**Kick-off: standard-size high-torque digital servo**

Our customer builds arm and steering modules for a large maker of educational robots, and that maker reopens the price every year. They need a standard-size, high-torque digital hobby servo, supplied with its output arm. It is a middle-priced product: gears that survive classroom abuse are worth paying for, but anything that only looks expensive will come back at us in the next price round.

**Needs**
- 20,000 a year.
- 2.45 N m at stall on 7.4 V, 0.8 N m steadily, and 432°/s unloaded on 8.4 V. Supply 4 to 8.4 V.
- 180° of travel for pulses of 500 to 2500 µs. Free play at the output at most 1°.
- The arm takes M3 rod ends at 20 and 24 mm radius. The full stall load may act at the outer one.
- A blocked arm must not destroy the servo. No holding is needed with the power off.
- Dusty rooms at 0 to 40 °C; no water rating.
- The customer's repair bench must be able to change gears with hand tools.

**Fit**
- Panel opening 41 × 20.7 mm. Four fixings on 48 × 10 mm, in 4.3 mm holes for the usual rubber grommets.
- Output axis 13.9 mm inside the hole row at the lead end.
- At most 60 mm long without the arm, 30 mm deep below the panel face, and 22 mm high above it with the arm on.
- 25-tooth output spline, 5.9 mm across, with an M3 centre screw.
- 300 mm lead with a three-way socket, 2.54 mm pitch, for 0.64 mm square pins.
- At most 80 g with the arm.

We have machining, gear cutting, plastics moulding and assembly in house. Outside suppliers do castings, pressings, extrusions, powder-metal parts, heat treatment, plating, die-cutting and circuit boards.

## Design

**1. What the brief comes to in newtons and revolutions**

Stall torque at the outer rod end is 2.45 N m / 24 mm = 102 N sideways on the shaft. The speed is 432 / 6 = 72 rpm. The panel opening sets the body at 40.16 × 20.16 mm, which leaves 18.16 mm inside 1 mm walls. That width limits the motor and the largest wheel.

**2. An iron-core motor, 17 mm across**

A coreless motor would react faster, but costs more and the brief doesn't ask for it. I take a brushed iron-core motor, 17 × 18 mm, with 17,500 rpm on 7.4 V and a stall torque of 14 mN m at 3.9 A. On 8.4 V it runs at about 19,850 rpm, so 72 rpm needs about 275:1. Lead and bridge leave it about 13.3 mN m; 13.3 × 275 = 3.66 N m, so the train must be at least 67% efficient. I expect about 78% when greased.

**3. Four spur stages**

- Three stages would need 6.5:1 each. Even from a 10-tooth pinion that is a 65-tooth wheel, 19.5 mm at module 0.3, which doesn't fit in 18.16 mm.
- Four stages do: 10:48, 12:48 and 12:48 at module 0.3, then 12:43 at module 0.4, which makes 275.2:1.
- The output wheel is 17.6 mm across its tips. One more tooth makes it 18.0 mm, which leaves almost nothing to the drafted wall.

The first and third gears share a centre pin, 11 mm from the output. The second turns 9 mm beyond that pin.

**4. The second gear stands over the motor**

Its axis lies only 0.3 mm from the motor's, so its shaft can't run down to the floor. Hung from the cover alone, 0.02 mm of play over 1.4 mm of journal would swing its rim, 9 mm lower, by about 0.13 mm; the mesh has 0.05 mm of lash. So the deck has a bridge over the motor pinion with a small tower on it. The second wheel is a bell over that tower, and the pinion's shaft runs in both tower and cover.

**5. Hard teeth where the force is**

At stall the last mesh carries 2.45 N m / 8.6 mm = 285 N. With a tooth-form factor of about 0.3, 285 / (3.9 × 0.4 × 0.3) gives about 610 MPa. The second pinion sees 95 N on a 2 mm face, about 530 MPa. Both call for case-hardened 16MnCr5. The lightly loaded first wheel is 42CrMo4 and the motor pinion brass.

The first three wheels sit on the turned-down teeth of their pinions, so teeth, not friction, carry the torque. The first two wheels are pressed on. The third is hard all over, so it slides on and is bonded.

The two slow meshes get 0.02 mm of lash, since theirs shows most at the arm. The fast ones get 0.05 mm so that moulded centres don't bind them.

**6. A 2 mm centre pin**

Both meshes of the third gear push the pin the same way. As point loads on a 10.45 mm span they give about 860 N mm, or 1,100 MPa in a 2 mm pin. A 1.5 mm pin would see 2,600 MPa, more than hardened bearing steel stands. Brass pieces, 4 mm across, spread the pin's end loads into the nylon.

**7. Output gear between two ball bearings**

The bearings' middles are 7.8 mm apart. With the mesh force and 102 N at the spline's top, the upper one carries about 234 N and the lower about 338 N. A rod that pulls 3 mm above the arm puts 261 N on the upper one and the teeth add 49 N, together about 310 N. A small MR106 (6 × 10 × 2.5) would see about 290 N in its place, against a static rating of about 218 N, so I use a 618/6 (6 × 13 × 3.5) both above and below, rated at about 345 to 440 N, depending on the maker. The upper one takes its width from the room over the third wheel, which it clears by 0.3 mm, so it adds nothing to the height. Its seat has a wall of about 1.5 mm in the raised top, and the shaft boss is 14.8 mm across its foot to cover the ring's last 0.2 mm. With the arm over the third gear, the same rod puts 159 N on the lower bearing and the teeth add 255 N, together about 414 N. Only a make rated at 440 N carries that, so its maker must confirm the rating.

The lower bearing sits inside the gear, on a hollow post of the deck, and the sensor's shaft passes up through the post. The gear is metal injection moulded with its spline and its blind key pocket, because no broach can pass through a blind pocket; its wheel's teeth are hobbed afterwards. The spline's root over the M3 thread sees about 120 MPa in torsion.

**8. Angle sensing without lash**

A 5 kΩ potentiometer with a 220° track covers the 180° of travel. An acetal fork in the output gear springs onto the flats of its shaft, so the sensor adds no free play and takes no axial press.

**9. A case of four layers**

At 0.8 N m and 67% efficiency the motor draws about 1.2 A through 1.9 Ω, or 2.7 W. A wholly nylon case would hold that heat in; a wholly aluminium one needs costly milling around the gears and ears. So only the layer around the motor is aluminium, cut from an extrusion, with heat paste in the bore. Deck, gear cover and bottom cover are PA6-GF30.

Six lips on the deck enter the gear cover with 0.02 mm of play a side, to line up the bearing and bushes. The lips of the bottom cover have 0.1 mm. With gaps between them and no gaskets, the lips only hinder dust.

**10. Board, lead and a blocked arm**

The board lies under the motor, whose tags are soldered into it. Three thin wires go to the sensor. The 22 AWG lead leaves through a soft strain relief squeezed in the lowest seam.

At 67% efficiency stall needs 2.45 / (275 × 0.67) = 13.3 mN m, or 3.7 A, and the controller limits the current to what gives 2.45 N m. This puts up to 26 W into a 6 g rotor, about 77 K in 8 s, so the drive cuts out after 8 s, or sooner when warm.

**11. An arm that clamps**

A plain splined arm works loose under reversing load. This one is slit through its hub, and two M2 screws close it on the spline.

**Making**
- Injection moulded: deck, both covers, sensor key, strain relief.
- Extruded, sawn and milled: middle case. Milled and rotary-broached: horn.
- Turned and hobbed: pinions and wheels; all but the first wheel and the motor pinion are case-hardened.
- Metal injection moulded, then hobbed, case-hardened, ground and plated: output gear.
- Turned: pin socket and two bushes. Die-cut: PET label. Etched and fitted with its components: control board.
- Bought: motor, potentiometer, bearings, needle roller, screws, wire, plug and contacts.

**Assembly**
1. Join the wheels to their pinions, and press the key and lower bearing into the output gear. Press the socket and centre pin into the deck; screw the potentiometer and the motor, with its pinion on, under it.
2. Lower the deck into the middle case.
3. Drop in the first gear, then the second. Set the sensor to its middle, then fit the output gear and the third gear. Grease.
4. Lower the gear cover with its bearing and bushes.
5. Solder the lead and sensor wires, screw the board to the deck's legs, and solder the motor's tags.
6. Fit the strain relief, bottom cover and four long screws, then the label and the plug. The horn is packed loose with its screws.

For service, take the servo out of its panel, take off the horn, undo the four screws and lift the gear cover: the gears lift out upwards.

**Check against the brief**
- 2.45 N m on 7.4 V: to be tested; it needs 67% efficiency, and more once the ratio comes down.
- 0.8 N m steadily: probably missed in a 40 °C room. The controller's 70 °C cut-off leaves 30 K, but 2.7 W from about 60 cm² of case in still air gives a rise of about 40 K. It needs a heat path into the customer's frame, or a motor with less loss, and then a heat test.
- 432°/s on 8.4 V: missed; the calculation just reaches it, with no margin, and takes the motor's shaft as bare. Only 0.16 mN m of drag costs 1%, so the ratio must come down: how far has to be worked out from the measured drag, and stall at 78% efficiency allows no less than about 236:1.
- 180° of travel, 4 to 8.4 V, blocked arm: to be tested with the board.
- Free play of 1°: to be tested; estimated at 0.74°.
- Classroom abuse: not shown. The tooth sums stop at stall; a knock on the arm must also spin up the rotor through 275:1, and that tooth load is still to be calculated.
- 102 N at the outer rod end: to be confirmed by the bearings' maker. With the rod 3 mm above the arm, the upper bearing sees about 310 N and the lower about 414 N, against 440 N at best.
- Opening (body 40.16 × 20.16 in 41 × 20.7 mm), holes (4.3 mm on 48 × 10 mm), output axis (13.9 mm inside the row), spline (25 teeth, 5.9 mm), M3 centre screw, M3 rod-end threads at 20 and 24 mm: met. The soft strain relief stands 5 mm out and must be fed through the panel first.
- Length 54.5 of 60 mm, depth 26.7 of 30 mm, height 19.9 of 22 mm with horn and screw: met.
- Mass 70 of 80 g with the horn: met.
- Lead (300 mm with its plug) and three-way socket (2.54 mm pitch, 0.64 mm pins): met.
- Gear change with hand tools: to be tested. A screwdriver and a hex key open the servo, but spare first and third gears must suit the grade of the pin already fitted.
- Dust, and 0 to 40 °C: to be tested; if dust gets in, the seams need gaskets and the shaft a seal. Price at 20,000 a year: not costed.

Weak spots still open: gear bores that move in hardening, so they are gauged and the pin's grade is chosen to suit, and each servo must be marked with it for spares; and screws that cut their threads in nylon, which limits how often the case can be reopened. The customer must say how many repairs to allow for; if the threads don't last that long, the cover needs metal inserts, with machine screws to suit.

**Open points**

The model that follows still has the 275.2:1 train.
- Lower bearing: static rating to be confirmed for 414 N; failing that, a larger bearing.
- Gear ratio: no release before a greased servo reaches its speed and its stall torque.
- Heat at 0.8 N m: heat path or motor to be settled, then tested at 40 °C.

design.py (build123d, millimetres) builds the pieces and their assembly, and ends with product, the parts list, where each made piece names the folder of its shop programs. Its other words: bodies: what moves as one, the first standing still; joins: how the copies of a body hold; joints: a tree, each at 0 in the pose drawn; couples: gears, screws, belts and cables; cables: drawn only; order: each copy with the way it comes from, and how far; show: about six seconds of the product at work; beside: lies by the product; yearly: how many are made in a year; spec: the ratings, loads, sizes and flows of such a product; drives: what moves each axis; tools: tool points with their payload. Part 1 of 2:

FILE: design.py
"""Standard-size digital servo, 25 kg cm, half-aluminium case, with its clamping horn lying beside it."""

from math import acos, cos, pi, radians, sin, tan

from build123d import *


# ---------------------------------------------------------------- case; heights are above the table
LENGTH, WIDTH, CORNER_R = 40.16, 20.16, 1.3
WALL = 1.0
DRAFT, INNER_DRAFT = 1.0, 0.5
BOTTOM_Z, CASE_Z, DECK_Z, COVER_Z = 0.5, 4.5, 24.0, 26.3
SHOULDER_Z, TOP_Z, BOSS_Z, SPLINE_Z = 35.7, 38.5, 39.7, 43.3
LIP_PLAY, LIP_T, LIP_H = 0.1, 0.85, 0.8  # locating lips at the seams
LIP_X, LIP_Y = LENGTH / 2 - WALL - LIP_PLAY, WIDTH / 2 - WALL - LIP_PLAY
REGISTER_PLAY, REGISTER_LEAD_IN = 0.02, 0.25  # the deck's upper lips set the cover's bearing and bushes in line with its own
END_LIP = (4.1, 5.3)  # from and to, either side of the middle
SCREW_X, SCREW_Y = 17.7, 7.7
SCREW_D, SCREW_L, SCREW_HEAD_D, SCREW_HEAD_H = 2.0, 30, 3.8, 1.66
SCREW_CLEAR, SCREW_PILOT, SCREW_PILOT_DEPTH = 2.3, 1.6, 6.5
CORNER_BOSS_R = 2.1
SCREWS = [(i * SCREW_X, j * SCREW_Y) for i in (-1, 1) for j in (-1, 1)]

# ---------------------------------------------------------------- gear cover
EAR_Z, EAR_T, EAR_SPAN, EAR_W, EAR_R = 26.7, 2.2, 54.5, 18.6, 1.3
MOUNT_X, MOUNT_Y, MOUNT_D, MOUNT_SLOT = 48, 10, 4.3, 2.4  # standard-size servo bay, for rubber grommets
RIB_T, RIB_REACH, RIB_HIGH, RIB_LOW, RIB_EDGE_R = 1.2, 24, 2.0, 0.8, 0.2
CROWN_FOOT = (-19.1, 18.4, 18.1)  # raised top: from x, to x, width
CROWN_HEAD = (-18.5, 16.6, 16.7)
CROWN_R, CROWN_EDGE_R, SHOULDER_EDGE_R = 1.6, 0.5, 0.35
FALL_X, FALL_ANGLE, FALL_R = 2.0, 2.5, 100  # the top falls towards the motor end
BOSS_FOOT_D, BOSS_HEAD_D, BOSS_BLEND_R, SHAFT_HOLE_D = 14.8, 14.0, 0.5, 6.2
ROOF_T, CROWN_WALL = 1.3, 1.45
LABEL_X, LABEL_L, LABEL_W, LABEL_T, LABEL_GAP = 10.2, 11.4, 14.4, 0.1, 0.15
LABEL_R = (0.6, 1.3)  # its corners towards the shaft and towards the motor end

# ---------------------------------------------------------------- gear train: module, teeth, profile shift
MOTOR_PINION, FIRST_WHEEL = (0.3, 10, 0.35), (0.3, 48, -0.35)
FIRST_PINION, SECOND_WHEEL = (0.3, 12, 0.4), (0.3, 48, -0.4)
SECOND_PINION, THIRD_WHEEL = (0.3, 12, 0.4), (0.3, 48, -0.4)
THIRD_PINION, OUTPUT_WHEEL = (0.4, 12, 0.5), (0.4, 43, -0.5)  # 275.2 : 1 in all
BACKLASH, FAST_BACKLASH = 0.01, 0.04  # taken off each gear's teeth; more off the first and second wheel, whose lash hardly reaches the output
SPLINE, SPLINE_ANGLE = (0.22, 25, -0.09), 30  # 25T servo spline, 5.9 across


def centres(pinion, wheel):
    return pinion[0] * (pinion[1] + wheel[1]) / 2


def ratio(pinion, wheel):
    return wheel[1] / pinion[1]


def tip_d(gear):
    return round(gear[0] * (gear[1] + 2 + 2 * gear[2]), 2)


def root_d(gear):
    return round(gear[0] * (gear[1] - 2.5 + 2 * gear[2]), 2)


OUTPUT_X = 10 - LENGTH / 2
CENTRE_X = OUTPUT_X + centres(THIRD_PINION, OUTPUT_WHEEL)
OUTER_X = CENTRE_X + centres(FIRST_PINION, SECOND_WHEEL)
MOTOR_X = CENTRE_X + centres(MOTOR_PINION, FIRST_WHEEL)

PIN_D, CENTRE_PIN_L, PIN_GRIP = 2.0, 13.8, 0.01  # needle roller, DIN 5402, pressed into its socket
GEAR_BORE, BREAK = 2.02, 0.15  # bores are gauged after hardening, and the pin's grade is chosen to suit
BUSH_D, BUSH_L, BUSH_BORE, BUSH_BOSS_D, BUSH_PROUD, BUSH_GRIP = 4.0, 1.8, 2.02, 6.4, 0.2, 0.04  # knurled outside
PIN_SOCKET_Z, PIN_SOCKET_BORE = 23.3, PIN_D - PIN_GRIP  # the centre pin's socket has the outside of a bush
END_FLOAT, GEAR_GAP = 0.15, 0.45  # the whole float on each axis, and the room between gears that overlap in plan
THRUST_D, THRUST_H = 3.0, 0.2  # plain collars, on which the pinions' ends run
# Each wheel sits on the turned-down teeth of its pinion, which carry the torque: the stub's diameter, the wheel's pilot hole, and the grip.
# The first and second wheel have soft hubs and are pressed on. The third is hard all over, so it slides on and is bonded with retaining compound.
SMALL_STUB, LARGE_STUB = (3.9, 3.15, 0.02), (5.3, 4.3, -0.03)
FIRST_FACE, SECOND_FACE, THIRD_FACE, OUTPUT_FACE = 1.1, 1.3, 2.0, 3.9
MOTOR_PINION_Z, MOTOR_PINION_L, MOTOR_PINION_BORE = 24.5, 2.3, 1.48
FIRST_Z = PIN_SOCKET_Z + BUSH_L + END_FLOAT / 3
SECOND_Z = FIRST_Z + FIRST_FACE + GEAR_GAP
THIRD_Z = SECOND_Z + SECOND_FACE + GEAR_GAP
THIRD_WHEEL_Z = THIRD_Z + OUTPUT_FACE + GEAR_GAP + 0.1  # the output has end play of its own
OUTER_BUSH_Z = THIRD_WHEEL_Z + THIRD_FACE + GEAR_GAP
CENTRE_BUSH_Z = OUTER_BUSH_Z + 0.2
FIRST_L = THIRD_Z - END_FLOAT / 3 - FIRST_Z
THIRD_PINION_FACE, THIRD_L, THIRD_HUB_D = THIRD_WHEEL_Z - THIRD_Z, CENTRE_BUSH_Z - END_FLOAT / 3 - THIRD_Z, 3.8
BELL_OUT_D, BELL_IN_D, BELL_WEB = 10.8, 8.8, 1.4
SECOND_PINION_Z = THIRD_WHEEL_Z - GEAR_GAP - BELL_WEB
BELL_DEPTH, SECOND_L = SECOND_PINION_Z - SECOND_Z, OUTER_BUSH_Z - END_FLOAT / 2 - THRUST_H - SECOND_PINION_Z
# The second pinion is cut on its shaft, which runs in the cover's bush and, lightly loaded, in the deck's tower.
SHAFT_HEAD_L, SHAFT_FOOT_L, TOWER_BORE = 1.5, 2.0, 1.5
SHAFT_FOOT_D = TOWER_BORE - 0.02

# ---------------------------------------------------------------- output gear, its bearings and the sensor's key
# Bore, outside, width, and the diameter that clears the inner ring. At stall, with the rod 3 above the arm, they carry up to 310 and 414 N, against a static rating of 440.
UPPER_BEARING = LOWER_BEARING = (6, 13, 3.5, 11.2)  # 618/6
UPPER_SEAT_D, LOWER_SEAT_D = UPPER_BEARING[1] - 0.04, LOWER_BEARING[1] - 0.01  # the outer rings are pressed, into nylon and into ground steel (M6)
JOURNAL_D, POST_D = UPPER_BEARING[0] - 0.01, LOWER_BEARING[0] - 0.02  # the inner rings slide on, so that no press goes through the balls
OUTPUT_Z, UPPER_BEARING_Z, OUTPUT_END_PLAY, RELIEF_H = 27.4, 35.2, 0.15, 0.2
POST_TOP_Z = OUTPUT_Z + LOWER_BEARING[2]
OUTPUT_HUB_D, OUTPUT_HUB_H, OUTPUT_NECK_D, NECK_BLEND = (14.8, 15.2), THIRD_Z - OUTPUT_Z, 6.8, 0.3
OUTPUT_ROOM_D = tip_d(OUTPUT_WHEEL) + 0.5  # cut out of the cover's corner blocks
# The key is an acetal fork. Its head is pressed into the gear; its two fingers spring on the sensor's flats, and slide over them with about 3 N.
KEY_POCKET_L, KEY_POCKET_W, KEY_POCKET_DEPTH, KEY_POCKET_R = 3.4, 3.9, 3.6, 0.3
KEY_L, KEY_T, KEY_WALL, KEY_GAP, KEY_GRIP, KEY_PINCH = 3.5, 2.8, 0.8, 1.9, 0.06, 0.1
KEY_Z = POST_TOP_Z + RELIEF_H + KEY_POCKET_DEPTH - KEY_L
SPLINE_L, SPLINE_CHAMFER = 4.2, 0.45
HORN_THREAD, HORN_THREAD_DEPTH, HORN_TAP_DRILL, HORN_DRILL_DEPTH = 3, 5.5, 2.5, 7.0

# ---------------------------------------------------------------- gear deck
DECK_UNDER_Z, DECK_FLOOR_Z = 22.4, 24.5
FIRST_ROOM_D = tip_d(FIRST_WHEEL) + 0.4  # open to the top, so that the first gear drops straight onto its pin
POST_FOOT_D, POST_SHOULDER_D, POST_BORE, POST_RIB_T = 8.6, 6.7, 3.3, 1.6
TOWER_D, BRIDGE_Z, BRIDGE_T, TOWER_POST_D, TOWER_RIB_T, TOWER_RIB_R = 8.0, 27.2, 1.2, 3.6, 0.9, 3.3
TOWER_TOP_Z, TOWER_BORE_DEPTH = SECOND_PINION_Z - THRUST_H - END_FLOAT / 2, SHAFT_FOOT_L + 0.4
LEGS, LEG_D = [(-1.8, -5.5), (-1.8, 5.5)], 3.7  # the board is screwed to them
SIDE_LIP = (5.0, 15.0)

# ---------------------------------------------------------------- motor and sensor
MOTOR_D, MOTOR_L, MOTOR_BOSS_D, MOTOR_NOSE, MOTOR_TAIL, MOTOR_SHAFT_D = 17, 18, 5, 1.5, 1.2, 1.5
MOTOR_PLAY, MOTOR_RING_T, MOTOR_RING_GAP, MOTOR_LEAD_IN = 0.1, 1.2, 4.0, 0.35  # heat paste fills the play
MOTOR_SCREW_Y, MOTOR_SCREW_D, MOTOR_SCREW_L, MOTOR_SCREW_CLEAR, MOTOR_SCREW_HEAD, MOTOR_THREAD_DEPTH = 6, 1.6, 4, 1.8, (3.2, 1.3), 2.6
VENT_X, VENT_D, VENT_PEG_D, VENT_PEG_H = 5, 1.6, 1.5, 0.8  # a peg of the deck in the motor's vent hole sets its angle and its polarity
TAG_Y, TAG_W, TAG_T, TAG_L, TAG_SLOT = 5.8, 1.2, 0.3, 2.2, (2.2, 0.6)  # the board's slots take the tags 4 degrees either way
PORT_MOUTH, STEP_R, STEP_DEPTH = 1.6, 1.05, DECK_Z - DECK_UNDER_Z + 0.1
POT_Z, POT_W, POT_H, POT_PLATE_T, POT_COLLAR_D, POT_SHAFT_D, POT_FLATS = 20.0, 10, 4.5, 0.6, 5, 3, 1.65
POT_BLADE_L, POT_BLADE_TIP = 2.0, 0.4
POT_SCREW_Y, POT_BOSS_D, POT_SEAT_D, POT_SEAT_H = 6.9, 3.6, 7.2, 1.6
POT_SCREW_D, POT_SCREW_L, POT_SCREW_PILOT, POT_SCREW_HEAD = 1.7, 4, 1.35, (3.2, 1.4)
POT_LUG_X, POT_LUG_PITCH, POT_LUG_Z = 5.6, 2.5, -6.0

# ---------------------------------------------------------------- bottom cover, board, lead
FLOOR_T, BOTTOM_WALL, RECESS, BOTTOM_EDGE_R = 1.0, 1.3, 4.4, 0.4
MOTOR_RELIEF_D, MOTOR_RELIEF_DEPTH = MOTOR_D + 0.4, 0.6  # the corner blocks clear the end of the motor's can
BOARD_Z, BOARD_T, BOARD_W, BOARD_FROM, BOARD_TO, BOARD_NECK_X, BOARD_NECK_W = 3.3, 0.8, 15.4, -17.4, 17.8, 14.2, 8.0
BOARD_MOTOR_HOLE, BOARD_SCREW_HOLE = 5.6, 1.9
LEAD_PAD_X, LEAD_PAD_PITCH, LEAD_HOLE = -15.5, 1.9, 0.9
SENSOR_PAD_X, SENSOR_PAD_Y, SENSOR_PAD_PITCH, SENSOR_HOLE = -11.1, -5.6, 1.5, 0.7
WIRE_D, WIRE_PITCH, WIRE_SLOT, SENSOR_WIRE_D = 1.4, 1.42, 1.44, 0.7
SENSOR_BEND_R, SENSOR_LAYER = 2.2, 0.8
NECK_W, NECK_H, NECK_SQUEEZE = 6.0, 3.0, 0.4  # the notch squeezes the strain relief's neck onto the lead
COLLAR_W, COLLAR_H, COLLAR_L, NOSE_W, NOSE_H, NOSE_L, KEEPER_L = 7.8, 4.0, 1.5, 6.4, 3.0, 5.0, 0.9
PLUG_L, PLUG_W, PLUG_H, PLUG_PITCH, PLUG_CELL = 14, 7.9, 2.6, 2.54, 1.8  # JR servo socket for 0.64 square pins
PLUG_GRIP_L, PLUG_STEP = 5.0, 0.15  # its rear is a little wider
CONTACT_X, CONTACT_L = 2.5, 10.5

# ---------------------------------------------------------------- horn; it lies on its outer face, z = 0
HORN_AT, HORN_TURN, HORN_SCREW_AT = (-6.3, -36.6), 1.5, (-19.9, -38.8)
HUB_D, HUB_H, ARM_W, ARM_T, ARM_BLEND_R = 15, 6, 7.5, 4, 8
LINK_HOLES, LINK_THREAD, LINK_BOSS_D, LINK_BOSS_H, LINK_WAIST_R = (20, 24), 3, 6, 5.5, 1.1
SLIT_W, SLIT_END_X, SLIT_END_D = 0.8, 9.3, 3
HEAD_SEAT_D, HEAD_SEAT_DEPTH, HORN_HOLE_D = 8, 1.5, 3.2
SOCKET_DEPTH, SOCKET_MINOR_D, SOCKET_PLAY, SOCKET_LEAD_IN = 3.2, 5.1, 0.06, 0.6
CLAMP_X, CLAMP_Z, CLAMP_SEAT_Y, CLAMP_D, CLAMP_L, CLAMP_CLEAR = 5.3, 3.4, 3, 2, 8, 2.2
NOTCH_X, NOTCH_L, NOTCH_FLOOR, NOTCH_R, HORN_BREAK = 2.3, 6.2, 1.2, 1.05, 0.2
HORN_SCREW_L, HORN_SCREW_HEAD = 6, (5.2, 2.0)

UP = (Align.CENTER, Align.CENTER, Align.MIN)
CUT = Mode.SUBTRACT


# ---------------------------------------------------------------- sketches and features used by several pieces
def polar(r, angle):
    return r * cos(angle), r * sin(angle)


def rounded(length, width, r, x=0, y=0):
    with BuildSketch(mode=Mode.PRIVATE) as sketch:
        with Locations((x, y)):
            RectangleRounded(length, width, r)
    return sketch.sketch


def prism(sketch, z0, z1, draft=0, mode=Mode.ADD):
    """Extrudes a sketch from z0 to z1, narrowing towards z1."""
    for face in sketch.faces():
        extrude(Pos(0, 0, z0) * face, amount=abs(z1 - z0), dir=(0, 0, 1 if z1 > z0 else -1), taper=draft, mode=mode)


def peg(x, y, d, z0, z1, draft=0, mode=Mode.ADD):
    """A round boss or hole of diameter d at z0, narrowing towards z1."""
    height = abs(z1 - z0)
    with Locations(Location((x, y, z0), (0 if z1 > z0 else 180, 0, 0))):
        if draft:
            Cone(d / 2, d / 2 - height * tan(radians(draft)), height, align=UP, mode=mode)
        else:
            Cylinder(d / 2, height, align=UP, mode=mode)


def lead_in(x, y, d, z, way, size=0.2):
    """Chamfers the mouth, at z, of a hole that runs up (way = 1) or down (-1)."""
    with Locations(Location((x, y, z), (0 if way > 0 else 180, 0, 0))):
        Cone(d / 2 + size, d / 2 - size, 2 * size, align=UP, mode=CUT)


def turned(points):
    """Half section (diameter, z) of a round piece, for revolving about z."""
    with BuildSketch(Plane.XZ, mode=Mode.PRIVATE) as sketch:
        with BuildLine():
            Polyline(*[(d / 2, z) for d, z in points], close=True)
        make_face()
    return sketch.sketch


def tooth_outline(gear, tip, root, thin, pressure_angle=20):
    """Involute teeth between two diameters, one of them centred on +x."""
    module, count, shift = gear
    angle, pitch_r = radians(pressure_angle), module * count / 2
    involute = lambda a: tan(a) - a
    thickness = module * (pi / 2 + 2 * shift * tan(angle)) - thin
    half = lambda r: thickness / (2 * pitch_r) + involute(angle) - involute(acos(min(pitch_r * cos(angle) / r, 1)))
    spans, step = 4 if count < 17 else 2, 2 * pi / count  # a small pinion's flank takes two arcs
    flank = [(root + (tip - root) * k / spans) / 2 for k in range(spans + 1)]
    points = []
    for k in range(count):
        points += [*(polar(r, k * step - half(r)) for r in flank), polar(tip / 2, k * step),
                   *(polar(r, k * step + half(r)) for r in flank[::-1]), polar(root / 2, (k + 0.5) * step)]
    with BuildSketch(mode=Mode.PRIVATE) as sketch:
        with BuildLine():
            add([Edge.make_three_point_arc(*arc) for arc in zip(points[::2], points[1::2], [*points[2::2], points[0]])])
        make_face()
    return sketch.sketch


def tooth_gaps(gear, pressure_angle=20, backlash=BACKLASH):
    """The gaps between the teeth of a blank."""
    teeth = tooth_outline(gear, tip_d(gear) + 0.01, root_d(gear), backlash, pressure_angle)
    with BuildSketch(mode=Mode.PRIVATE) as sketch:
        Circle(tip_d(gear) / 2 + 0.3)
        add(teeth, mode=CUT)
    return sketch.sketch


def stub_hole(pinion, stub):
    """The broached hole of a wheel, which fits the tips and flanks of its pinion's stub."""
    tip, pilot, grip = stub
    return tooth_outline(pinion, tip - grip, pilot, BACKLASH + grip / 2)


def corner_blocks(r, reach):
    """A block round each case screw: r beyond it towards the inside, out to reach beyond it at the walls."""
    with BuildSketch(mode=Mode.PRIVATE) as sketch:
        for x, y in SCREWS:
            i, j = x / SCREW_X, y / SCREW_Y
            with Locations((x + i * (reach - r) / 2, y + j * (reach - r) / 2)):
                Rectangle(r + reach, r + reach)
        fillet([v for v in sketch.vertices() if abs(v.X) < SCREW_X and abs(v.Y) < SCREW_Y], r - 0.1)
    return sketch.sketch


def case_room(inset, block_r, r=0):
    """The room inside the case's walls, less a block at each corner, which meets the walls with radius r."""
    blocks = corner_blocks(block_r, 3)
    with BuildSketch(mode=Mode.PRIVATE) as sketch:
        Rectangle(LENGTH - 2 * inset, WIDTH - 2 * inset)
        add(blocks, mode=CUT)
        if r:
            fillet([v for v in sketch.vertices() if min(LENGTH / 2 - abs(v.X), WIDTH / 2 - abs(v.Y)) < inset + 0.01], r)
    return sketch.sketch


def lips(side_spans, end_span, play=LIP_PLAY):
    """Lips that enter the next piece of the case: along the sides over these spans of x, at the ends over these of y."""
    thick = LIP_T + LIP_PLAY - play
    with BuildSketch(mode=Mode.PRIVATE) as sketch:
        for way in (-1, 1):
            for a, b in side_spans:
                with Locations(((a + b) / 2, way * (LIP_Y - LIP_T + thick / 2))):
                    Rectangle(b - a, thick)
            for a, b in end_span:
                with Locations((way * (LIP_X - LIP_T + thick / 2), (a + b) / 2)):
                    Rectangle(thick, b - a)
    return sketch.sketch


def lead_notch(z):
    """Cuts the notch for the strain relief, centred on the seam at height z."""
    with Locations((-LENGTH / 2 + WALL / 2, 0, z)):
        Box(WALL + 1.6, NECK_W, NECK_H, mode=CUT)


# ---------------------------------------------------------------- case pieces; each has its origin on its lower seam
def above_top(z):
    """Side view of all that lies above the raised top, whose flat part is at height z."""
    with BuildSketch(Plane.XZ, mode=Mode.PRIVATE) as sketch:
        with BuildLine():
            end = (LENGTH, z - (LENGTH - FALL_X) * tan(radians(FALL_ANGLE)))
            Polyline((-LENGTH, z), (FALL_X, z), end, (LENGTH, z + 5), (-LENGTH, z + 5), close=True)
        make_face()
        fillet(sketch.vertices().sort_by_distance((FALL_X, z, 0))[0], FALL_R)
    return sketch.sketch


def crown(z0, top, inset):
    """The raised top from z0 up, its leaning sides set in by inset."""
    foot, head = SHOULDER_Z - COVER_Z, TOP_Z - COVER_Z
    sections = []
    for z in (z0, top + 0.3):
        x0, x1, width = (a + (b - a) * (z - foot) / (head - foot) for a, b in zip(CROWN_FOOT, CROWN_HEAD))
        sections.append(Pos(0, 0, z) * rounded(x1 - x0 - 2 * inset, width - 2 * inset, max(CROWN_R - inset, 0.6), (x0 + x1) / 2))
    with BuildPart(mode=Mode.PRIVATE) as part:
        loft(sections, ruled=True)
        extrude(above_top(top), amount=WIDTH, both=True, mode=CUT)
        if not inset:
            fillet([e for e in part.edges() if e.bounding_box().min.Z > top - 1.2 and e.length < 30
                    and (e.bounding_box().min.Y * e.bounding_box().max.Y > 0 or abs(e.center().X) > 15)], CROWN_EDGE_R)
    return part.part


def roof_room(z0, top):
    """The room under the raised top, clear of the corner blocks."""
    with BuildPart(mode=Mode.PRIVATE) as room:
        add(crown(z0, top, CROWN_WALL))
        prism(case_room(WALL + 0.1, CORNER_BOSS_R + 0.1), z0, top, DRAFT, Mode.INTERSECT)
    return room.part


def label_plane(z):
    """The sloping top at the label's middle, for a flat top at height z."""
    return Plane((LABEL_X, 0, z - (LABEL_X - FALL_X) * tan(radians(FALL_ANGLE))), x_dir=(cos(radians(FALL_ANGLE)), 0, -sin(radians(FALL_ANGLE))),
                 z_dir=(sin(radians(FALL_ANGLE)), 0, cos(radians(FALL_ANGLE))))


def label_outline(more=0):
    with BuildSketch(mode=Mode.PRIVATE) as sketch:
        Rectangle(LABEL_L + 2 * more, LABEL_W + 2 * more)
        fillet(sketch.vertices().group_by(Axis.X)[0], LABEL_R[0] + more)
        fillet(sketch.vertices().group_by(Axis.X)[-1], LABEL_R[1] + more)
    return sketch.sketch


def make_gear_cover():
    ear, shoulder, top, boss = (z - COVER_Z for z in (EAR_Z, SHOULDER_Z, TOP_Z, BOSS_Z))
    seat, seat_end = UPPER_BEARING_Z - COVER_Z, UPPER_BEARING_Z + UPPER_BEARING[2] - COVER_Z
    with BuildPart() as cover:
        # walls and raised top
        prism(rounded(LENGTH, WIDTH, CORNER_R), ear, shoulder, DRAFT)
        fillet(cover.edges().group_by(Axis.Z)[-1], SHOULDER_EDGE_R)
        prism(rounded(LENGTH, WIDTH, CORNER_R), 0, ear)
        add(crown(shoulder - 0.5, top, 0))
        with Locations((OUTPUT_X, 0, top)):
            Cone(BOSS_FOOT_D / 2, BOSS_HEAD_D / 2, boss - top, align=UP)
        fillet(cover.edges().group_by(Axis.Z)[-1], CROWN_EDGE_R)
        fillet([e for e in cover.edges().filter_by(GeomType.CIRCLE) if abs(e.radius - BOSS_FOOT_D / 2) < 1e-3], BOSS_BLEND_R)
        extrude(label_plane(top + 0.5 - LABEL_T) * label_outline(LABEL_GAP), amount=-0.5, mode=CUT)
        # ears with their ribs and slotted holes
        prism(rounded(EAR_SPAN, EAR_W, EAR_R), ear, ear + EAR_T, DRAFT)
        fillet([e for e in cover.edges() if abs(e.center().Z - ear - EAR_T) < 1e-3 and abs(e.center().X) > LENGTH / 2 + 2], 0.2)
        with BuildSketch(Plane.XZ):
            root, face = LENGTH / 2 - 0.3, ear + EAR_T
            with BuildLine():
                Polyline((root, face), (RIB_REACH + 0.1, face), (RIB_REACH, face + RIB_LOW), (root, face + RIB_HIGH), close=True)
            make_face()
            mirror(about=Plane.YZ)
        extrude(amount=RIB_T / 2, both=True)
        fillet([e for e in cover.edges() if abs(abs(e.center().Y) - RIB_T / 2) < 1e-3 and abs(e.center().X) > LENGTH / 2 and e.center().Z > face + 0.1], RIB_EDGE_R)
        with BuildSketch(Plane.XY.offset(ear)):
            with GridLocations(MOUNT_X, MOUNT_Y, 2, 2):
                Circle(MOUNT_D / 2)
            with GridLocations(EAR_SPAN, MOUNT_Y, 2, 2):
                Rectangle(EAR_SPAN - MOUNT_X, MOUNT_SLOT)
        extrude(amount=EAR_T, mode=CUT)
        # gear room
        prism(case_room(WALL, CORNER_BOSS_R), 0, shoulder - ROOF_T, INNER_DRAFT, CUT)
        peg(OUTPUT_X, 0, OUTPUT_ROOM_D, 0, shoulder - ROOF_T, INNER_DRAFT, CUT)
        add(roof_room(shoulder - ROOF_T, top - ROOF_T), mode=CUT)
        for x, y in SCREWS:
            peg(x, y, SCREW_PILOT, 0, SCREW_PILOT_DEPTH, mode=CUT)
            lead_in(x, y, SCREW_PILOT, 0, 1, 0.25)
        # seats of the upper bearing and the two pin bushes
        peg(OUTPUT_X, 0, UPPER_BEARING[1] + 3, top - 1, seat, DRAFT)  # runs into the walls and the centre bush's boss
        peg(OUTPUT_X, 0, UPPER_SEAT_D, seat, seat_end, mode=CUT)
        lead_in(OUTPUT_X, 0, UPPER_SEAT_D, seat, 1, 0.3)
        peg(OUTPUT_X, 0, UPPER_BEARING[3], seat, seat_end + RELIEF_H, mode=CUT)
        peg(OUTPUT_X, 0, SHAFT_HOLE_D, seat, boss, mode=CUT)
        for x, z in ((CENTRE_X, CENTRE_BUSH_Z - COVER_Z), (OUTER_X, OUTER_BUSH_Z - COVER_Z)):
            peg(x, 0, BUSH_BOSS_D, z + BUSH_L, z + BUSH_PROUD, DRAFT)
            peg(x, 0, BUSH_D - BUSH_GRIP, z, z + BUSH_L, mode=CUT)
            lead_in(x, 0, BUSH_D - BUSH_GRIP, z + BUSH_PROUD, 1)
    return cover.part


def pinion_room():
    """The room of the motor's boss and pinion under the deck's bridge."""
    with BuildPart(mode=Mode.PRIVATE) as room:
        peg(MOTOR_X, 0, MOTOR_BOSS_D + 0.04, DECK_UNDER_Z - DECK_Z, DECK_FLOOR_Z - DECK_Z)
        peg(MOTOR_X, 0, MOTOR_BOSS_D + 0.04, DECK_FLOOR_Z - DECK_Z, BRIDGE_Z - DECK_Z, DRAFT)
    return room.part


def make_gear_deck():
    under, floor, seam, bridge, post, pot = (z - DECK_Z for z in (DECK_UNDER_Z, DECK_FLOOR_Z, COVER_Z, BRIDGE_Z, OUTPUT_Z, POT_Z))
    tower, socket, post_top, leg_end = (z - DECK_Z for z in (TOWER_TOP_Z, PIN_SOCKET_Z, POST_TOP_Z, BOARD_Z + BOARD_T))
    with BuildPart() as deck:
        # band, spigot into the middle case, and lips into the cover
        prism(rounded(LENGTH, WIDTH, CORNER_R), 0, seam, INNER_DRAFT)
        chamfer(deck.edges().group_by(Axis.Z)[-1], BREAK)
        prism(case_room(WALL + LIP_PLAY, CORNER_BOSS_R + 0.2, STEP_R), 0, under)
        chamfer(deck.edges().group_by(Axis.Z)[0], 0.3)
        prism(case_room(WALL + LIP_PLAY + LIP_T, CORNER_BOSS_R), seam, floor, mode=CUT)
        prism(lips([(-SIDE_LIP[1], -SIDE_LIP[0]), SIDE_LIP], [(-END_LIP[1], END_LIP[1])], REGISTER_PLAY), seam, seam + LIP_H, 5)
        chamfer([e for e in deck.edges().group_by(Axis.Z)[-1] if min(LIP_X - abs(e.center().X), LIP_Y - abs(e.center().Y)) < LIP_PLAY], REGISTER_LEAD_IN)
        for x, y in SCREWS:
            peg(x, y, SCREW_CLEAR, 0, seam, mode=CUT)
        # foot of the bearing post and tower of the second gear, both clear of the first wheel
        peg(OUTPUT_X, 0, POST_FOOT_D, floor, post - 0.3, DRAFT)
        prism(rounded(POST_RIB_T, 2 * LIP_Y - LIP_T, 0.2, OUTPUT_X), floor, post - 0.5)
        peg(OUTER_X, 0, TOWER_D, floor, bridge + BRIDGE_T, DRAFT)
        peg(OUTER_X, 0, TOWER_POST_D, bridge + BRIDGE_T, tower)
        with BuildSketch(Plane.XY.offset(bridge + BRIDGE_T)):
            with Locations((OUTER_X, 0)):
                with PolarLocations(TOWER_RIB_R / 2, 3, -75, 225):
                    Rectangle(TOWER_RIB_R, TOWER_RIB_T)
        extrude(amount=tower - 0.4 - bridge - BRIDGE_T)
        with Locations((CENTRE_X, 0, floor)):
            Cone(FIRST_ROOM_D / 2, FIRST_ROOM_D / 2 + 0.05, tower - floor, align=UP, mode=CUT)
        peg(OUTER_X, 0, TOWER_BORE, tower, tower - TOWER_BORE_DEPTH, mode=CUT)
        lead_in(OUTER_X, 0, TOWER_BORE, tower, -1, BREAK)
        peg(OUTPUT_X, 0, POST_SHOULDER_D, floor, post)
        peg(OUTPUT_X, 0, POST_D, post, post_top)
        chamfer(deck.edges().group_by(Axis.Z)[-1], 0.3)
        # the motor's pilot, screw holes and peg
        add(pinion_room(), mode=CUT)
        lead_in(MOTOR_X, 0, MOTOR_BOSS_D + 0.04, under, 1, 0.3)
        for y in (-MOTOR_SCREW_Y, MOTOR_SCREW_Y):
            peg(MOTOR_X, y, MOTOR_SCREW_CLEAR, under, floor, mode=CUT)
        peg(MOTOR_X + VENT_X, 0, VENT_PEG_D, under, under - VENT_PEG_H, DRAFT)
        chamfer(deck.edges().group_by(Axis.Z)[0], 0.3)
        # seat of the centre pin's socket
        peg(CENTRE_X, 0, BUSH_BOSS_D, floor, socket + BUSH_L - BUSH_PROUD, DRAFT)
        peg(CENTRE_X, 0, BUSH_D - BUSH_GRIP, socket, socket + BUSH_L, mode=CUT)
        lead_in(CENTRE_X, 0, BUSH_D - BUSH_GRIP, socket + BUSH_L - BUSH_PROUD, -1)
        # legs for the board
        for x, y in LEGS:
            peg(x, y, LEG_D, under, leg_end, INNER_DRAFT)
            peg(x, y, POT_SCREW_PILOT, leg_end, leg_end + POT_SCREW_L, mode=CUT)
            lead_in(x, y, POT_SCREW_PILOT, leg_end, 1)
        # seat and screw bosses of the potentiometer
        peg(OUTPUT_X, 0, POT_SEAT_D, under, under - POT_SEAT_H, DRAFT)
        peg(OUTPUT_X, 0, POT_COLLAR_D + 0.05, under - POT_SEAT_H, under + 0.5, mode=CUT)
        lead_in(OUTPUT_X, 0, POT_COLLAR_D + 0.05, under - POT_SEAT_H, 1)
        peg(OUTPUT_X, 0, POST_BORE + 0.15, under, post_top, INNER_DRAFT, CUT)
        for y in (-POT_SCREW_Y, POT_SCREW_Y):
            peg(OUTPUT_X, y, POT_BOSS_D, under, pot, DRAFT)
            peg(OUTPUT_X, y, POT_SCREW_PILOT, pot, pot + POT_SCREW_L, mode=CUT)
    return deck.part


def case_section():
    """The extruded section of the middle case: a thin wall, a ring that holds the motor, and four open screw ports."""
    room = case_room(WALL, CORNER_BOSS_R, 0.4)
    with BuildSketch(mode=Mode.PRIVATE) as voids:
        add(room)
        with Locations((MOTOR_X, 0)):
            Circle(MOTOR_D / 2 + MOTOR_RING_T, mode=CUT)
            Rectangle(LENGTH, WIDTH, align=(Align.MIN, Align.CENTER), mode=CUT)
        fillet([v for v in voids.vertices() if v.X > 0], 0.8)
        with Locations((MOTOR_X, 0)):
            Circle(MOTOR_D / 2 - 0.3)
        with Locations((LENGTH / 2 - WALL, 0)):
            RectangleRounded(MOTOR_RING_GAP, 2 * SCREW_Y, 0.4, align=(Align.MAX, Align.CENTER))
        for x, y in SCREWS:
            with Locations((x, y)):
                Circle(SCREW_CLEAR / 2)
            if x < 0:
                with Locations(Location((x, y), 45 if y < 0 else -45)):
                    Rectangle(3, PORT_MOUTH, align=(Align.MIN, Align.CENTER))
    with BuildSketch(mode=Mode.PRIVATE) as section:
        RectangleRounded(LENGTH, WIDTH, CORNER_R)
        add(voids.sketch, mode=CUT)
    return section.sketch


def make_middle_case():
    height = DECK_Z - CASE_Z
    with BuildPart() as case:
        extrude(case_section(), amount=height)
        peg(MOTOR_X, 0, MOTOR_D + MOTOR_PLAY, 0, height, mode=CUT)
        # the motor ring is milled down for the deck's spigot
        prism(case_room(WALL, CORNER_BOSS_R, STEP_R), height, height - STEP_DEPTH, mode=CUT)
        lead_in(MOTOR_X, 0, MOTOR_D + MOTOR_PLAY, height - STEP_DEPTH, -1, MOTOR_LEAD_IN)
        lead_notch(0)
    return case.part


def make_bottom_cover():
    seam, seat = CASE_Z - BOTTOM_Z, SCREW_HEAD_H - BOTTOM_Z
    side, end = [(-SIDE_LIP[1], 0)], [END_LIP, (-END_LIP[1], -END_LIP[0])]
    with BuildPart() as cover:
        prism(rounded(LENGTH, WIDTH, CORNER_R), seam, 0, DRAFT)
        fillet(cover.edges().group_by(Axis.Z)[0], BOTTOM_EDGE_R)
        chamfer(cover.edges().group_by(Axis.Z)[-1], BREAK)
        # a recess at each corner for the screw's head
        prism(corner_blocks(RECESS - (WIDTH / 2 - SCREW_Y), 3), 0, seat, mode=CUT)
        # room and lips
        prism(case_room(BOTTOM_WALL, CORNER_BOSS_R + 0.9), seam, FLOOR_T, INNER_DRAFT, CUT)
        peg(MOTOR_X, 0, MOTOR_RELIEF_D, seam, seam - MOTOR_RELIEF_DEPTH, DRAFT, CUT)
        prism(lips(side, end), seam, FLOOR_T)
        prism(lips(side, end), seam, seam + LIP_H, 5)
        for x, y in SCREWS:
            peg(x, y, SCREW_CLEAR, seat, seam, mode=CUT)
        lead_notch(seam)
        with Locations((-LENGTH / 2 + WALL, 0, seam)):
            Box(KEEPER_L + 0.1, COLLAR_W + 0.2, COLLAR_H + 0.2, align=(Align.MIN, Align.CENTER, Align.CENTER), mode=CUT)
    return cover.part


def make_strain_relief():
    """Origin on the case's end face, in the middle of the lead."""
    with BuildPart() as relief:
        with BuildSketch(Plane.YZ.offset(-COLLAR_L)):
            RectangleRounded(NOSE_W + 0.6, NOSE_H + 0.5, 0.4)
        with BuildSketch(Plane.YZ.offset(-NOSE_L)):
            RectangleRounded(NOSE_W, NOSE_H, 0.4)
        loft()
        with BuildSketch(Plane.YZ):
            RectangleRounded(COLLAR_W, COLLAR_H, 0.5)
        extrude(amount=-COLLAR_L)
        # neck in the notch and keeper behind the wall
        with BuildSketch(Plane.YZ):
            Rectangle(NECK_W, NECK_H + NECK_SQUEEZE)
        extrude(amount=WALL)
        with BuildSketch(Plane.YZ.offset(WALL)):
            RectangleRounded(COLLAR_W, COLLAR_H, 0.5)
        extrude(amount=KEEPER_L)
        with BuildSketch(Plane.YZ):
            SlotCenterToCenter(2 * WIRE_PITCH, WIRE_SLOT)
        extrude(amount=NOSE_L, both=True, mode=CUT)
    return relief.part


def make_label():
    with BuildPart() as label:
        extrude(label_outline(), amount=LABEL_T)
    return label.part


# ---------------------------------------------------------------- gears; each has its origin on its axis, at its lower face
def toothed_blank(gear, length, stub=None, wheel_face=0):
    """Outside of a pinion's teeth (diameter, z) from their lower end up, with the stub for its wheel at the bottom."""
    tip = tip_d(gear)
    foot = [(stub[0] - 2 * BREAK, 0), (stub[0], BREAK), (stub[0], wheel_face), (tip, wheel_face)] if stub else [(tip - 2 * BREAK, 0), (tip, BREAK)]
    return [*foot, (tip, length - BREAK), (tip - 2 * BREAK, length)]


def first_pinion_blank():
    teeth = FIRST_L - THRUST_H
    return [*toothed_blank(FIRST_PINION, teeth, SMALL_STUB, FIRST_FACE), (THRUST_D, teeth), (THRUST_D, FIRST_L)]


def second_pinion_blank():
    """Foot journal, collar, teeth from z = 0, collar and head journal."""
    foot, head = -THRUST_H - SHAFT_FOOT_L, SECOND_L + THRUST_H + SHAFT_HEAD_L
    return [(SHAFT_FOOT_D - 0.4, foot), (SHAFT_FOOT_D, foot + 0.2), (SHAFT_FOOT_D, -THRUST_H), (THRUST_D, -THRUST_H), (THRUST_D, 0),
            *toothed_blank(SECOND_PINION, SECOND_L, SMALL_STUB, BELL_WEB),
            (THRUST_D, SECOND_L), (THRUST_D, SECOND_L + THRUST_H), (PIN_D, SECOND_L + THRUST_H), (PIN_D, head - BREAK), (PIN_D - 2 * BREAK, head)]


def third_pinion_blank():
    tip, stub, seat = tip_d(THIRD_PINION), LARGE_STUB[0], THIRD_PINION_FACE + THIRD_FACE
    return [(tip - 2 * BREAK, 0), (tip, BREAK), (tip, THIRD_PINION_FACE), (stub, THIRD_PINION_FACE), (stub, seat - BREAK), (stub - 2 * BREAK, seat),
            (THIRD_HUB_D, seat), (THIRD_HUB_D, THIRD_L)]


def pinion(gear, blank, bore=0):
    """The bore has a lead-in at its lower end, which goes onto the pin."""
    foot, head = blank[0][1], blank[-1][1]
    with BuildPart() as part:
        revolve(turned([(bore, foot), *blank, (bore, head)]), Axis.Z)
        prism(tooth_gaps(gear), foot, head, mode=CUT)
        if bore:
            lead_in(0, 0, bore, foot, 1, BREAK)
    return part.part


def make_motor_pinion():
    return pinion(MOTOR_PINION, toothed_blank(MOTOR_PINION, MOTOR_PINION_L), MOTOR_PINION_BORE)


def make_first_pinion():
    return pinion(FIRST_PINION, first_pinion_blank(), GEAR_BORE)


def make_second_pinion():
    return pinion(SECOND_PINION, second_pinion_blank())


def make_third_pinion():
    return pinion(THIRD_PINION, third_pinion_blank(), GEAR_BORE)


def flat_wheel(gear, face, hole, backlash=BACKLASH):
    with BuildPart() as wheel:
        Cylinder(tip_d(gear) / 2, face, align=UP)
        prism(tooth_gaps(gear, backlash=backlash), 0, face, mode=CUT)
        prism(hole, 0, face, mode=CUT)
    return wheel.part


def make_first_wheel():
    return flat_wheel(FIRST_WHEEL, FIRST_FACE, stub_hole(FIRST_PINION, SMALL_STUB), FAST_BACKLASH)


def make_third_wheel():
    return flat_wheel(THIRD_WHEEL, THIRD_FACE, stub_hole(THIRD_PINION, LARGE_STUB))


def make_second_wheel():
    """A bell that covers the deck's tower, with the teeth on its rim."""
    tip, height = tip_d(SECOND_WHEEL), BELL_DEPTH + BELL_WEB
    with BuildPart() as wheel:
        revolve(turned([(BELL_IN_D, 0), (tip, 0), (tip, SECOND_FACE), (BELL_OUT_D, SECOND_FACE), (BELL_OUT_D, height - 0.4), (BELL_OUT_D - 0.8, height),
                        (0, height), (0, BELL_DEPTH), (BELL_IN_D, BELL_DEPTH)]), Axis.Z)
        prism(tooth_gaps(SECOND_WHEEL, backlash=FAST_BACKLASH), 0, SECOND_FACE, mode=CUT)
        prism(stub_hole(SECOND_PINION, SMALL_STUB), BELL_DEPTH, height, mode=CUT)
    return wheel.part


def output_shaft_blank():
    """Outside of the output gear (diameter, z) from the foot of its teeth to the top of its spline."""
    tip, spline, top, seat = tip_d(OUTPUT_WHEEL), tip_d(SPLINE), SPLINE_Z - OUTPUT_Z, UPPER_BEARING_Z - OUTPUT_END_PLAY - OUTPUT_Z
    face, seat_end = OUTPUT_HUB_H + OUTPUT_FACE, seat + OUTPUT_END_PLAY + UPPER_BEARING[2]
    return [(tip - 2 * BREAK, OUTPUT_HUB_H), (tip, OUTPUT_HUB_H + BREAK), (tip, face - BREAK), (tip - 2 * BREAK, face),
            (OUTPUT_NECK_D + 2 * NECK_BLEND, face), (OUTPUT_NECK_D, face + NECK_BLEND), (OUTPUT_NECK_D, seat),
            (JOURNAL_D, seat), (JOURNAL_D, seat_end), (spline, seat_end + 0.2), (spline, top - SPLINE_CHAMFER), (spline - 2 * SPLINE_CHAMFER, top)]


def key_pocket():
    """Cuts the output gear's pocket for the sensor key, above the lower bearing"""
    mouth = LOWER_BEARING[2] + RELIEF_H
    prism(rounded(KEY_POCKET_L + 0.06, KEY_POCKET_W + 0.06, KEY_POCKET_R + 0.03), mouth, mouth + KEY_POCKET_DEPTH, INNER_DRAFT, CUT)


def make_output_gear():
    top, (_, _, recess, relief_d) = SPLINE_Z - OUTPUT_Z, LOWER_BEARING
    with BuildPart() as gear:
        revolve(turned([(0, 0), (OUTPUT_HUB_D[0], 0), (OUTPUT_HUB_D[1], OUTPUT_HUB_H), *output_shaft_blank(), (0, top)]), Axis.Z)
        prism(tooth_gaps(OUTPUT_WHEEL), OUTPUT_HUB_H, OUTPUT_HUB_H + OUTPUT_FACE, mode=CUT)
        prism(tooth_gaps(SPLINE, SPLINE_ANGLE), top - SPLINE_L, top, mode=CUT)
        # thread for the horn screw
        peg(0, 0, HORN_THREAD, top, top - HORN_THREAD_DEPTH, mode=CUT)
        peg(0, 0, HORN_TAP_DRILL, top, top - HORN_DRILL_DEPTH, mode=CUT)
        lead_in(0, 0, HORN_THREAD, top, -1, BREAK)
        # seat of the lower bearing
        peg(0, 0, LOWER_SEAT_D, 0, recess, mode=CUT)
        lead_in(0, 0, LOWER_SEAT_D, 0, 1)
        peg(0, 0, relief_d, 0, recess + RELIEF_H, mode=CUT)
        key_pocket()
    return gear.part


def make_sensor_key():
    """A flat fork, its fingers' tips at y = 0"""
    head, back, inside, pad = (KEY_POCKET_W + KEY_GRIP) / 2, KEY_GAP / 2 + KEY_WALL, KEY_GAP / 2, (POT_FLATS - KEY_PINCH) / 2
    root = KEY_L - KEY_WALL
    with BuildPart() as key:
        with BuildSketch():
            with BuildLine():
                Polyline((0, KEY_L), (head - 0.2, KEY_L), (head, KEY_L - 0.2), (head, root), (back, root - 0.2), (back, 0),
                         (pad + 0.35, 0), (pad, 0.45), (pad, 0.65), (inside, 0.9), (inside, root - 0.2), (inside - 0.2, root), (0, root))
                mirror(about=Plane.YZ)
            make_face()
        extrude(amount=KEY_T / 2, both=True)
    return key.part


def brass_bush(bore):
    with BuildPart() as bush:
        Cylinder(BUSH_D / 2, BUSH_L, align=UP)
        chamfer(bush.edges().filter_by(GeomType.CIRCLE), BREAK)
        Cylinder(bore / 2, BUSH_L, align=UP, mode=CUT)
        lead_in(0, 0, bore, BUSH_L, -1, BREAK)
    return bush.part


def make_pin_bush():
    return brass_bush(BUSH_BORE)


def make_pin_socket():
    return brass_bush(PIN_SOCKET_BORE)


# ---------------------------------------------------------------- control board, in the case's plan
def board_outline():
    with BuildSketch(mode=Mode.PRIVATE) as sketch:
        Rectangle(2 * BOARD_NECK_X, BOARD_W)
        with Locations(((BOARD_FROM + BOARD_TO) / 2, 0)):
            Rectangle(BOARD_TO - BOARD_FROM, BOARD_NECK_W)
        fillet(sketch.vertices(), 1)
    return sketch.sketch


LEAD_PADS = [(LEAD_PAD_X, k * LEAD_PAD_PITCH) for k in (1, 0, -1)]  # ground, supply, signal
SENSOR_PADS = [(SENSOR_PAD_X + k * SENSOR_PAD_PITCH, SENSOR_PAD_Y) for k in (-1, 0, 1)]  # ground, wiper, 3.3 V
MOTOR_PADS = [(MOTOR_X, TAG_Y), (MOTOR_X, -TAG_Y)]


def make_control_board():
    with BuildPart() as board:
        extrude(board_outline(), amount=BOARD_T)
        for places, d in (([(MOTOR_X, 0)], BOARD_MOTOR_HOLE), (LEGS, BOARD_SCREW_HOLE), (LEAD_PADS, LEAD_HOLE), (SENSOR_PADS, SENSOR_HOLE)):
            for x, y in places:
                peg(x, y, d, 0, BOARD_T, mode=CUT)
        with BuildSketch():
            with Locations(*MOTOR_PADS):
                SlotOverall(*TAG_SLOT)
        extrude(amount=BOARD_T, mode=CUT)
    return board.part


# ---------------------------------------------------------------- horn
def horn_outline():
    with BuildSketch(mode=Mode.PRIVATE) as sketch:
        Circle(HUB_D / 2)
        with Locations((LINK_HOLES[1] / 2, 0)):
            SlotCenterToCenter(LINK_HOLES[1], ARM_W)
        fillet([v for v in sketch.vertices() if 0 < v.X < HUB_D / 2], ARM_BLEND_R)
    return sketch.sketch


def link_bosses():
    with BuildSketch(mode=Mode.PRIVATE) as sketch:
        (near, far), r = LINK_HOLES, LINK_BOSS_D / 2
        waist = acos((far - near) / 2 / (r + LINK_WAIST_R))
        dx, dy = polar(r, waist)
        with BuildLine():
            ThreePointArc((near + dx, dy), (near - r, 0), (near + dx, -dy))
            RadiusArc((near + dx, -dy), (far - dx, -dy), LINK_WAIST_R)
            ThreePointArc((far - dx, -dy), (far + r, 0), (far - dx, dy))
            RadiusArc((far - dx, dy), (near + dx, dy), LINK_WAIST_R)
        make_face()
    return sketch.sketch


def spline_socket():
    """Takes the 25T servo spline."""
    return tooth_outline(SPLINE, tip_d(SPLINE) + SOCKET_PLAY, SOCKET_MINOR_D, BACKLASH - SOCKET_PLAY / 2, SPLINE_ANGLE)


def clamp_notch(way):
    """Room for the head of a clamp screw."""
    return rounded(NOTCH_L, HUB_D / 2, NOTCH_R, way * (NOTCH_X + NOTCH_L / 2), way * (CLAMP_SEAT_Y + HUB_D / 4))


def make_horn():
    with BuildPart() as horn:
        extrude(horn_outline(), amount=ARM_T)
        chamfer(horn.edges().group_by(Axis.Z)[0], HORN_BREAK)
        peg(0, 0, HUB_D, ARM_T, HUB_H)
        prism(link_bosses(), ARM_T, LINK_BOSS_H)
        for x in LINK_HOLES:
            peg(x, 0, LINK_THREAD, 0, LINK_BOSS_H, mode=CUT)
            lead_in(x, 0, LINK_THREAD, 0, 1, HORN_BREAK)
            lead_in(x, 0, LINK_THREAD, LINK_BOSS_H, -1, HORN_BREAK)
        # spline socket and seat of the centre screw
        prism(spline_socket(), HUB_H, HUB_H - SOCKET_DEPTH, mode=CUT)
        lead_in(0, 0, SOCKET_MINOR_D, HUB_H, -1, SOCKET_LEAD_IN)
        peg(0, 0, HORN_HOLE_D, 0, HUB_H, mode=CUT)
        peg(0, 0, HEAD_SEAT_D, 0, HEAD_SEAT_DEPTH, mode=CUT)
        # slit, and a clamp screw across it on either side of the spline
        peg(SLIT_END_X, 0, SLIT_END_D, 0, HUB_H, mode=CUT)
        with Locations((SLIT_END_X, 0, 0)):
            Box(SLIT_END_X + HUB_D, SLIT_W, HUB_H, align=(Align.MAX, Align.CENTER, Align.MIN), mode=CUT)
        for way in (-1, 1):
            prism(clamp_notch(way), NOTCH_FLOOR, HUB_H, mode=CUT)
            with Locations(Location((way * CLAMP_X, 0, CLAMP_Z), (-90 * way, 0, 0))):
                Cylinder(CLAMP_D / 2, HUB_D, mode=CUT)
                Cylinder(CLAMP_CLEAR / 2, HUB_D / 2, align=UP, mode=CUT)
    return horn.part


# ---------------------------------------------------------------- bought parts
def make_motor():
    """Can with magnets, end cap and solder tags, the plus tag at +y; origin on its front face, which has two tapped holes and a vent."""
    with BuildPart() as motor:
        Cylinder(MOTOR_D / 2, MOTOR_L, align=(Align.CENTER, Align.CENTER, Align.MAX))
        fillet(motor.edges().filter_by(GeomType.CIRCLE), 0.5)
        peg(0, 0, MOTOR_BOSS_D, -MOTOR_L - MOTOR_TAIL, MOTOR_NOSE)
        with Locations((0, TAG_Y, -MOTOR_L - TAG_L), (0, -TAG_Y, -MOTOR_L - TAG_L)):
            Box(TAG_W, TAG_T, TAG_L, align=UP)
        peg(0, 0, MOTOR_D - 5, -3, 2 - MOTOR_L, mode=CUT)
        peg(VENT_X, 0, VENT_D, 0, -3, mode=CUT)
        for y in (-MOTOR_SCREW_Y, MOTOR_SCREW_Y):
            peg(0, y, MOTOR_SCREW_D, 0, -MOTOR_THREAD_DEPTH, mode=CUT)
        peg(0, 0, MOTOR_SHAFT_D + 0.04, -MOTOR_L - 0.6, MOTOR_NOSE, mode=CUT)
    return motor.part

def make_motor_rotor():
    """Shaft, three-pole iron core and commutator."""
    with BuildPart() as rotor:
        peg(0, 0, MOTOR_SHAFT_D, -MOTOR_L - 0.55, MOTOR_PINION_Z + MOTOR_PINION_L - DECK_UNDER_Z)
        peg(0, 0, 3.5, 2.05 - MOTOR_L, -3.05)
        with BuildSketch(Plane.XY.offset(-3.5)):
            Circle(MOTOR_D / 2 - 2.8)
            with PolarLocations(MOTOR_D / 2 - 3.5, 3):
                Rectangle(4, 1.2, mode=CUT)
        extrude(amount=8 - MOTOR_L)
    return rotor.part


def make_potentiometer():
    """Origin on the face of its mounting plate."""
    with BuildPart() as pot:
        with BuildSketch():
            SlotCenterToCenter(2 * POT_SCREW_Y, POT_BOSS_D, rotation=90)
            with GridLocations(0, 2 * POT_SCREW_Y, 1, 2):
                Circle(POT_SCREW_D / 2 + 0.1, mode=CUT)
        extrude(amount=-POT_PLATE_T)
        prism(rounded(POT_W, POT_W, 1.5), 0, -POT_H)
        peg(0, 0, POT_COLLAR_D, 0, DECK_UNDER_Z - POT_Z)
        for k in (-1, 0, 1):
            with Locations((POT_W / 2, k * POT_LUG_PITCH, 1 - POT_H)):
                Box(POT_LUG_X - POT_W / 2, 1, 0.3, align=(Align.MIN, Align.CENTER, Align.MAX))
            with Locations((POT_LUG_X, k * POT_LUG_PITCH, POT_LUG_Z)):
                Box(0.3, 1, 1 - POT_H - POT_LUG_Z, align=UP)
        peg(0, 0, POT_SHAFT_D + 0.06, -3.05, DECK_UNDER_Z - POT_Z, mode=CUT)
        peg(0, 0, 7.4, -3.05, -1.45, mode=CUT)
    return pot.part


def make_potentiometer_shaft():
    """It ends in a flat blade with a bevelled tip."""
    foot, tip, flat = POST_TOP_Z - POT_Z, POST_TOP_Z - POT_Z + POT_BLADE_L, POT_FLATS / 2
    with BuildPart() as shaft:
        peg(0, 0, POT_SHAFT_D, -3, tip)
        chamfer(shaft.edges().group_by(Axis.Z)[-1], 0.3)
        peg(0, 0, 7, -3, -1.5)
        with BuildSketch(Plane.YZ):
            with BuildLine():
                Polyline((flat, foot), (POT_SHAFT_D, foot), (POT_SHAFT_D, tip), (flat - POT_BLADE_TIP, tip), (flat, tip - POT_BLADE_TIP), close=True)
            make_face()
            mirror(about=Plane.YZ)
        extrude(amount=POT_SHAFT_D, both=True, mode=CUT)
    return shaft.part


def bearing_ring(size, outer):
    bore, outside, width, relief = size
    race = bore + 0.3 * (outside - bore)
    with BuildPart() as ring:
        if outer:
            land = relief + 0.7
            revolve(turned([(race + 0.1, 0.15), (land, 0.15), (land, 0), (outside - 0.2, 0), (outside, 0.1), (outside, width - 0.1), (outside - 0.2, width),
                            (land, width), (land, width - 0.15), (race + 0.1, width - 0.15)]), Axis.Z)
        else:
            revolve(turned([(bore + 0.3, 0), (race, 0), (race, width), (bore + 0.3, width), (bore, width - BREAK), (bore, BREAK)]), Axis.Z)
    return ring.part


def make_centre_pin():
    with BuildPart() as pin:
        Cylinder(PIN_D / 2, CENTRE_PIN_L, align=UP)
        chamfer(pin.edges().filter_by(GeomType.CIRCLE), 0.2)
    return pin.part


def pan_screw(d, length, head, point):
    """Pan head with a cross recess; origin under the head, shank towards -z."""
    head_d, head_h = head
    with BuildPart() as screw:
        revolve(turned([(0, -length), (point[0], -length), (d, point[1] - length), (d, 0), (head_d, 0), (head_d, head_h), (0, head_h)]), Axis.Z)
        fillet(screw.edges().group_by(Axis.Z)[-1], 0.4 * head_h)
        for angle in (0, 90):
            with BuildSketch(Plane.XZ.rotated((0, 0, angle))):
                Polygon((-0.26 * head_d, head_h), (-0.08 * head_d, 0.25 * head_h), (0.08 * head_d, 0.25 * head_h), (0.26 * head_d, head_h), align=None)
            extrude(amount=0.06 * head_d, both=True, mode=CUT)
    return screw.part


def make_clamp_screw():
    with BuildPart() as screw:
        revolve(turned([(0, -CLAMP_L), (1.5, -CLAMP_L), (CLAMP_D, 0.24 - CLAMP_L), (CLAMP_D, 0), (3.8, 0), (3.8, 1.8), (3.5, 2), (0, 2)]), Axis.Z)
        with BuildSketch(Plane.XY.offset(2)):
            RegularPolygon(0.75, 6, major_radius=False)
        extrude(amount=-1.1, mode=CUT)
    return screw.part


def make_plug_housing():
    """The wires enter at x = 0; a lance over each cell latches its contact."""
    with BuildPart() as plug:
        Box(PLUG_L, PLUG_W, PLUG_H, align=(Align.MIN, Align.CENTER, Align.MIN))
        with Locations((PLUG_GRIP_L, -PLUG_W / 2, 0), (PLUG_GRIP_L, PLUG_W / 2, 0)):
            Box(PLUG_L, 2 * PLUG_STEP, PLUG_H, align=(Align.MIN, Align.CENTER, Align.MIN), mode=CUT)
        chamfer([e for e in plug.edges().filter_by(Axis.X).group_by(Axis.Z)[0] if e.center().X > PLUG_GRIP_L], 0.4)
        with Locations((6.5, -PLUG_PITCH / 2, PLUG_H), (6.5, PLUG_PITCH / 2, PLUG_H)):
            Box(4, PLUG_PITCH - PLUG_CELL, 0.4, align=(Align.MIN, Align.CENTER, Align.MAX), mode=CUT)
        for k in (-1, 0, 1):
            with BuildSketch(Plane.YZ.offset(PLUG_L)):
                with Locations((k * PLUG_PITCH, PLUG_H / 2)):
                    Rectangle(1.5, 1.5)
            extrude(amount=-0.3, taper=45, mode=CUT)
            with Locations((0, k * PLUG_PITCH, PLUG_H / 2)):
                Box(CONTACT_X + CONTACT_L, PLUG_CELL, PLUG_CELL, align=(Align.MIN, Align.CENTER, Align.CENTER), mode=CUT)
                Box(PLUG_L, 1, 1, align=(Align.MIN, Align.CENTER, Align.CENTER), mode=CUT)
            with BuildSketch(Plane.XY.offset(PLUG_H)):
                with Locations((5.5, k * PLUG_PITCH)):
                    Rectangle(5, PLUG_CELL, align=(Align.MIN, Align.CENTER))
                    Rectangle(3.4, PLUG_CELL - 0.6, align=(Align.MIN, Align.CENTER), mode=CUT)
            extrude(amount=-PLUG_H / 2, mode=CUT)
            with Locations((8.5, k * PLUG_PITCH, PLUG_H - 0.8)):
                Box(0.8, PLUG_CELL - 0.6, 0.5, align=UP)
    return plug.part


def make_plug_contact():
    """Crimp barrel, waist and box; origin at its rear end."""
    with BuildPart() as contact:
        Box(CONTACT_L, PLUG_CELL, PLUG_CELL, align=(Align.MIN, Align.CENTER, Align.CENTER))
        with Locations((3, 0, 0.4)):
            Box(3.45, PLUG_CELL, 1, align=(Align.MIN, Align.CENTER, Align.MIN), mode=CUT)
        with Locations((CONTACT_L, 0, 0)):
            Box(4, 0.7, 0.7, align=(Align.MAX, Align.CENTER, Align.CENTER), mode=CUT)
        with Locations(Location((0, 0, 0), (0, 90, 0))):
            Cylinder(WIRE_D / 2 + 0.02, 1.5, align=UP, mode=CUT)
    return contact.part


# ---------------------------------------------------------------- wiring
# The lead's middle core: x, y, z, heading and twist in degrees. It is 300 long with its plug, and its far end lies in a loop.
LEAD_START = -LENGTH / 2 + WALL + KEEPER_L
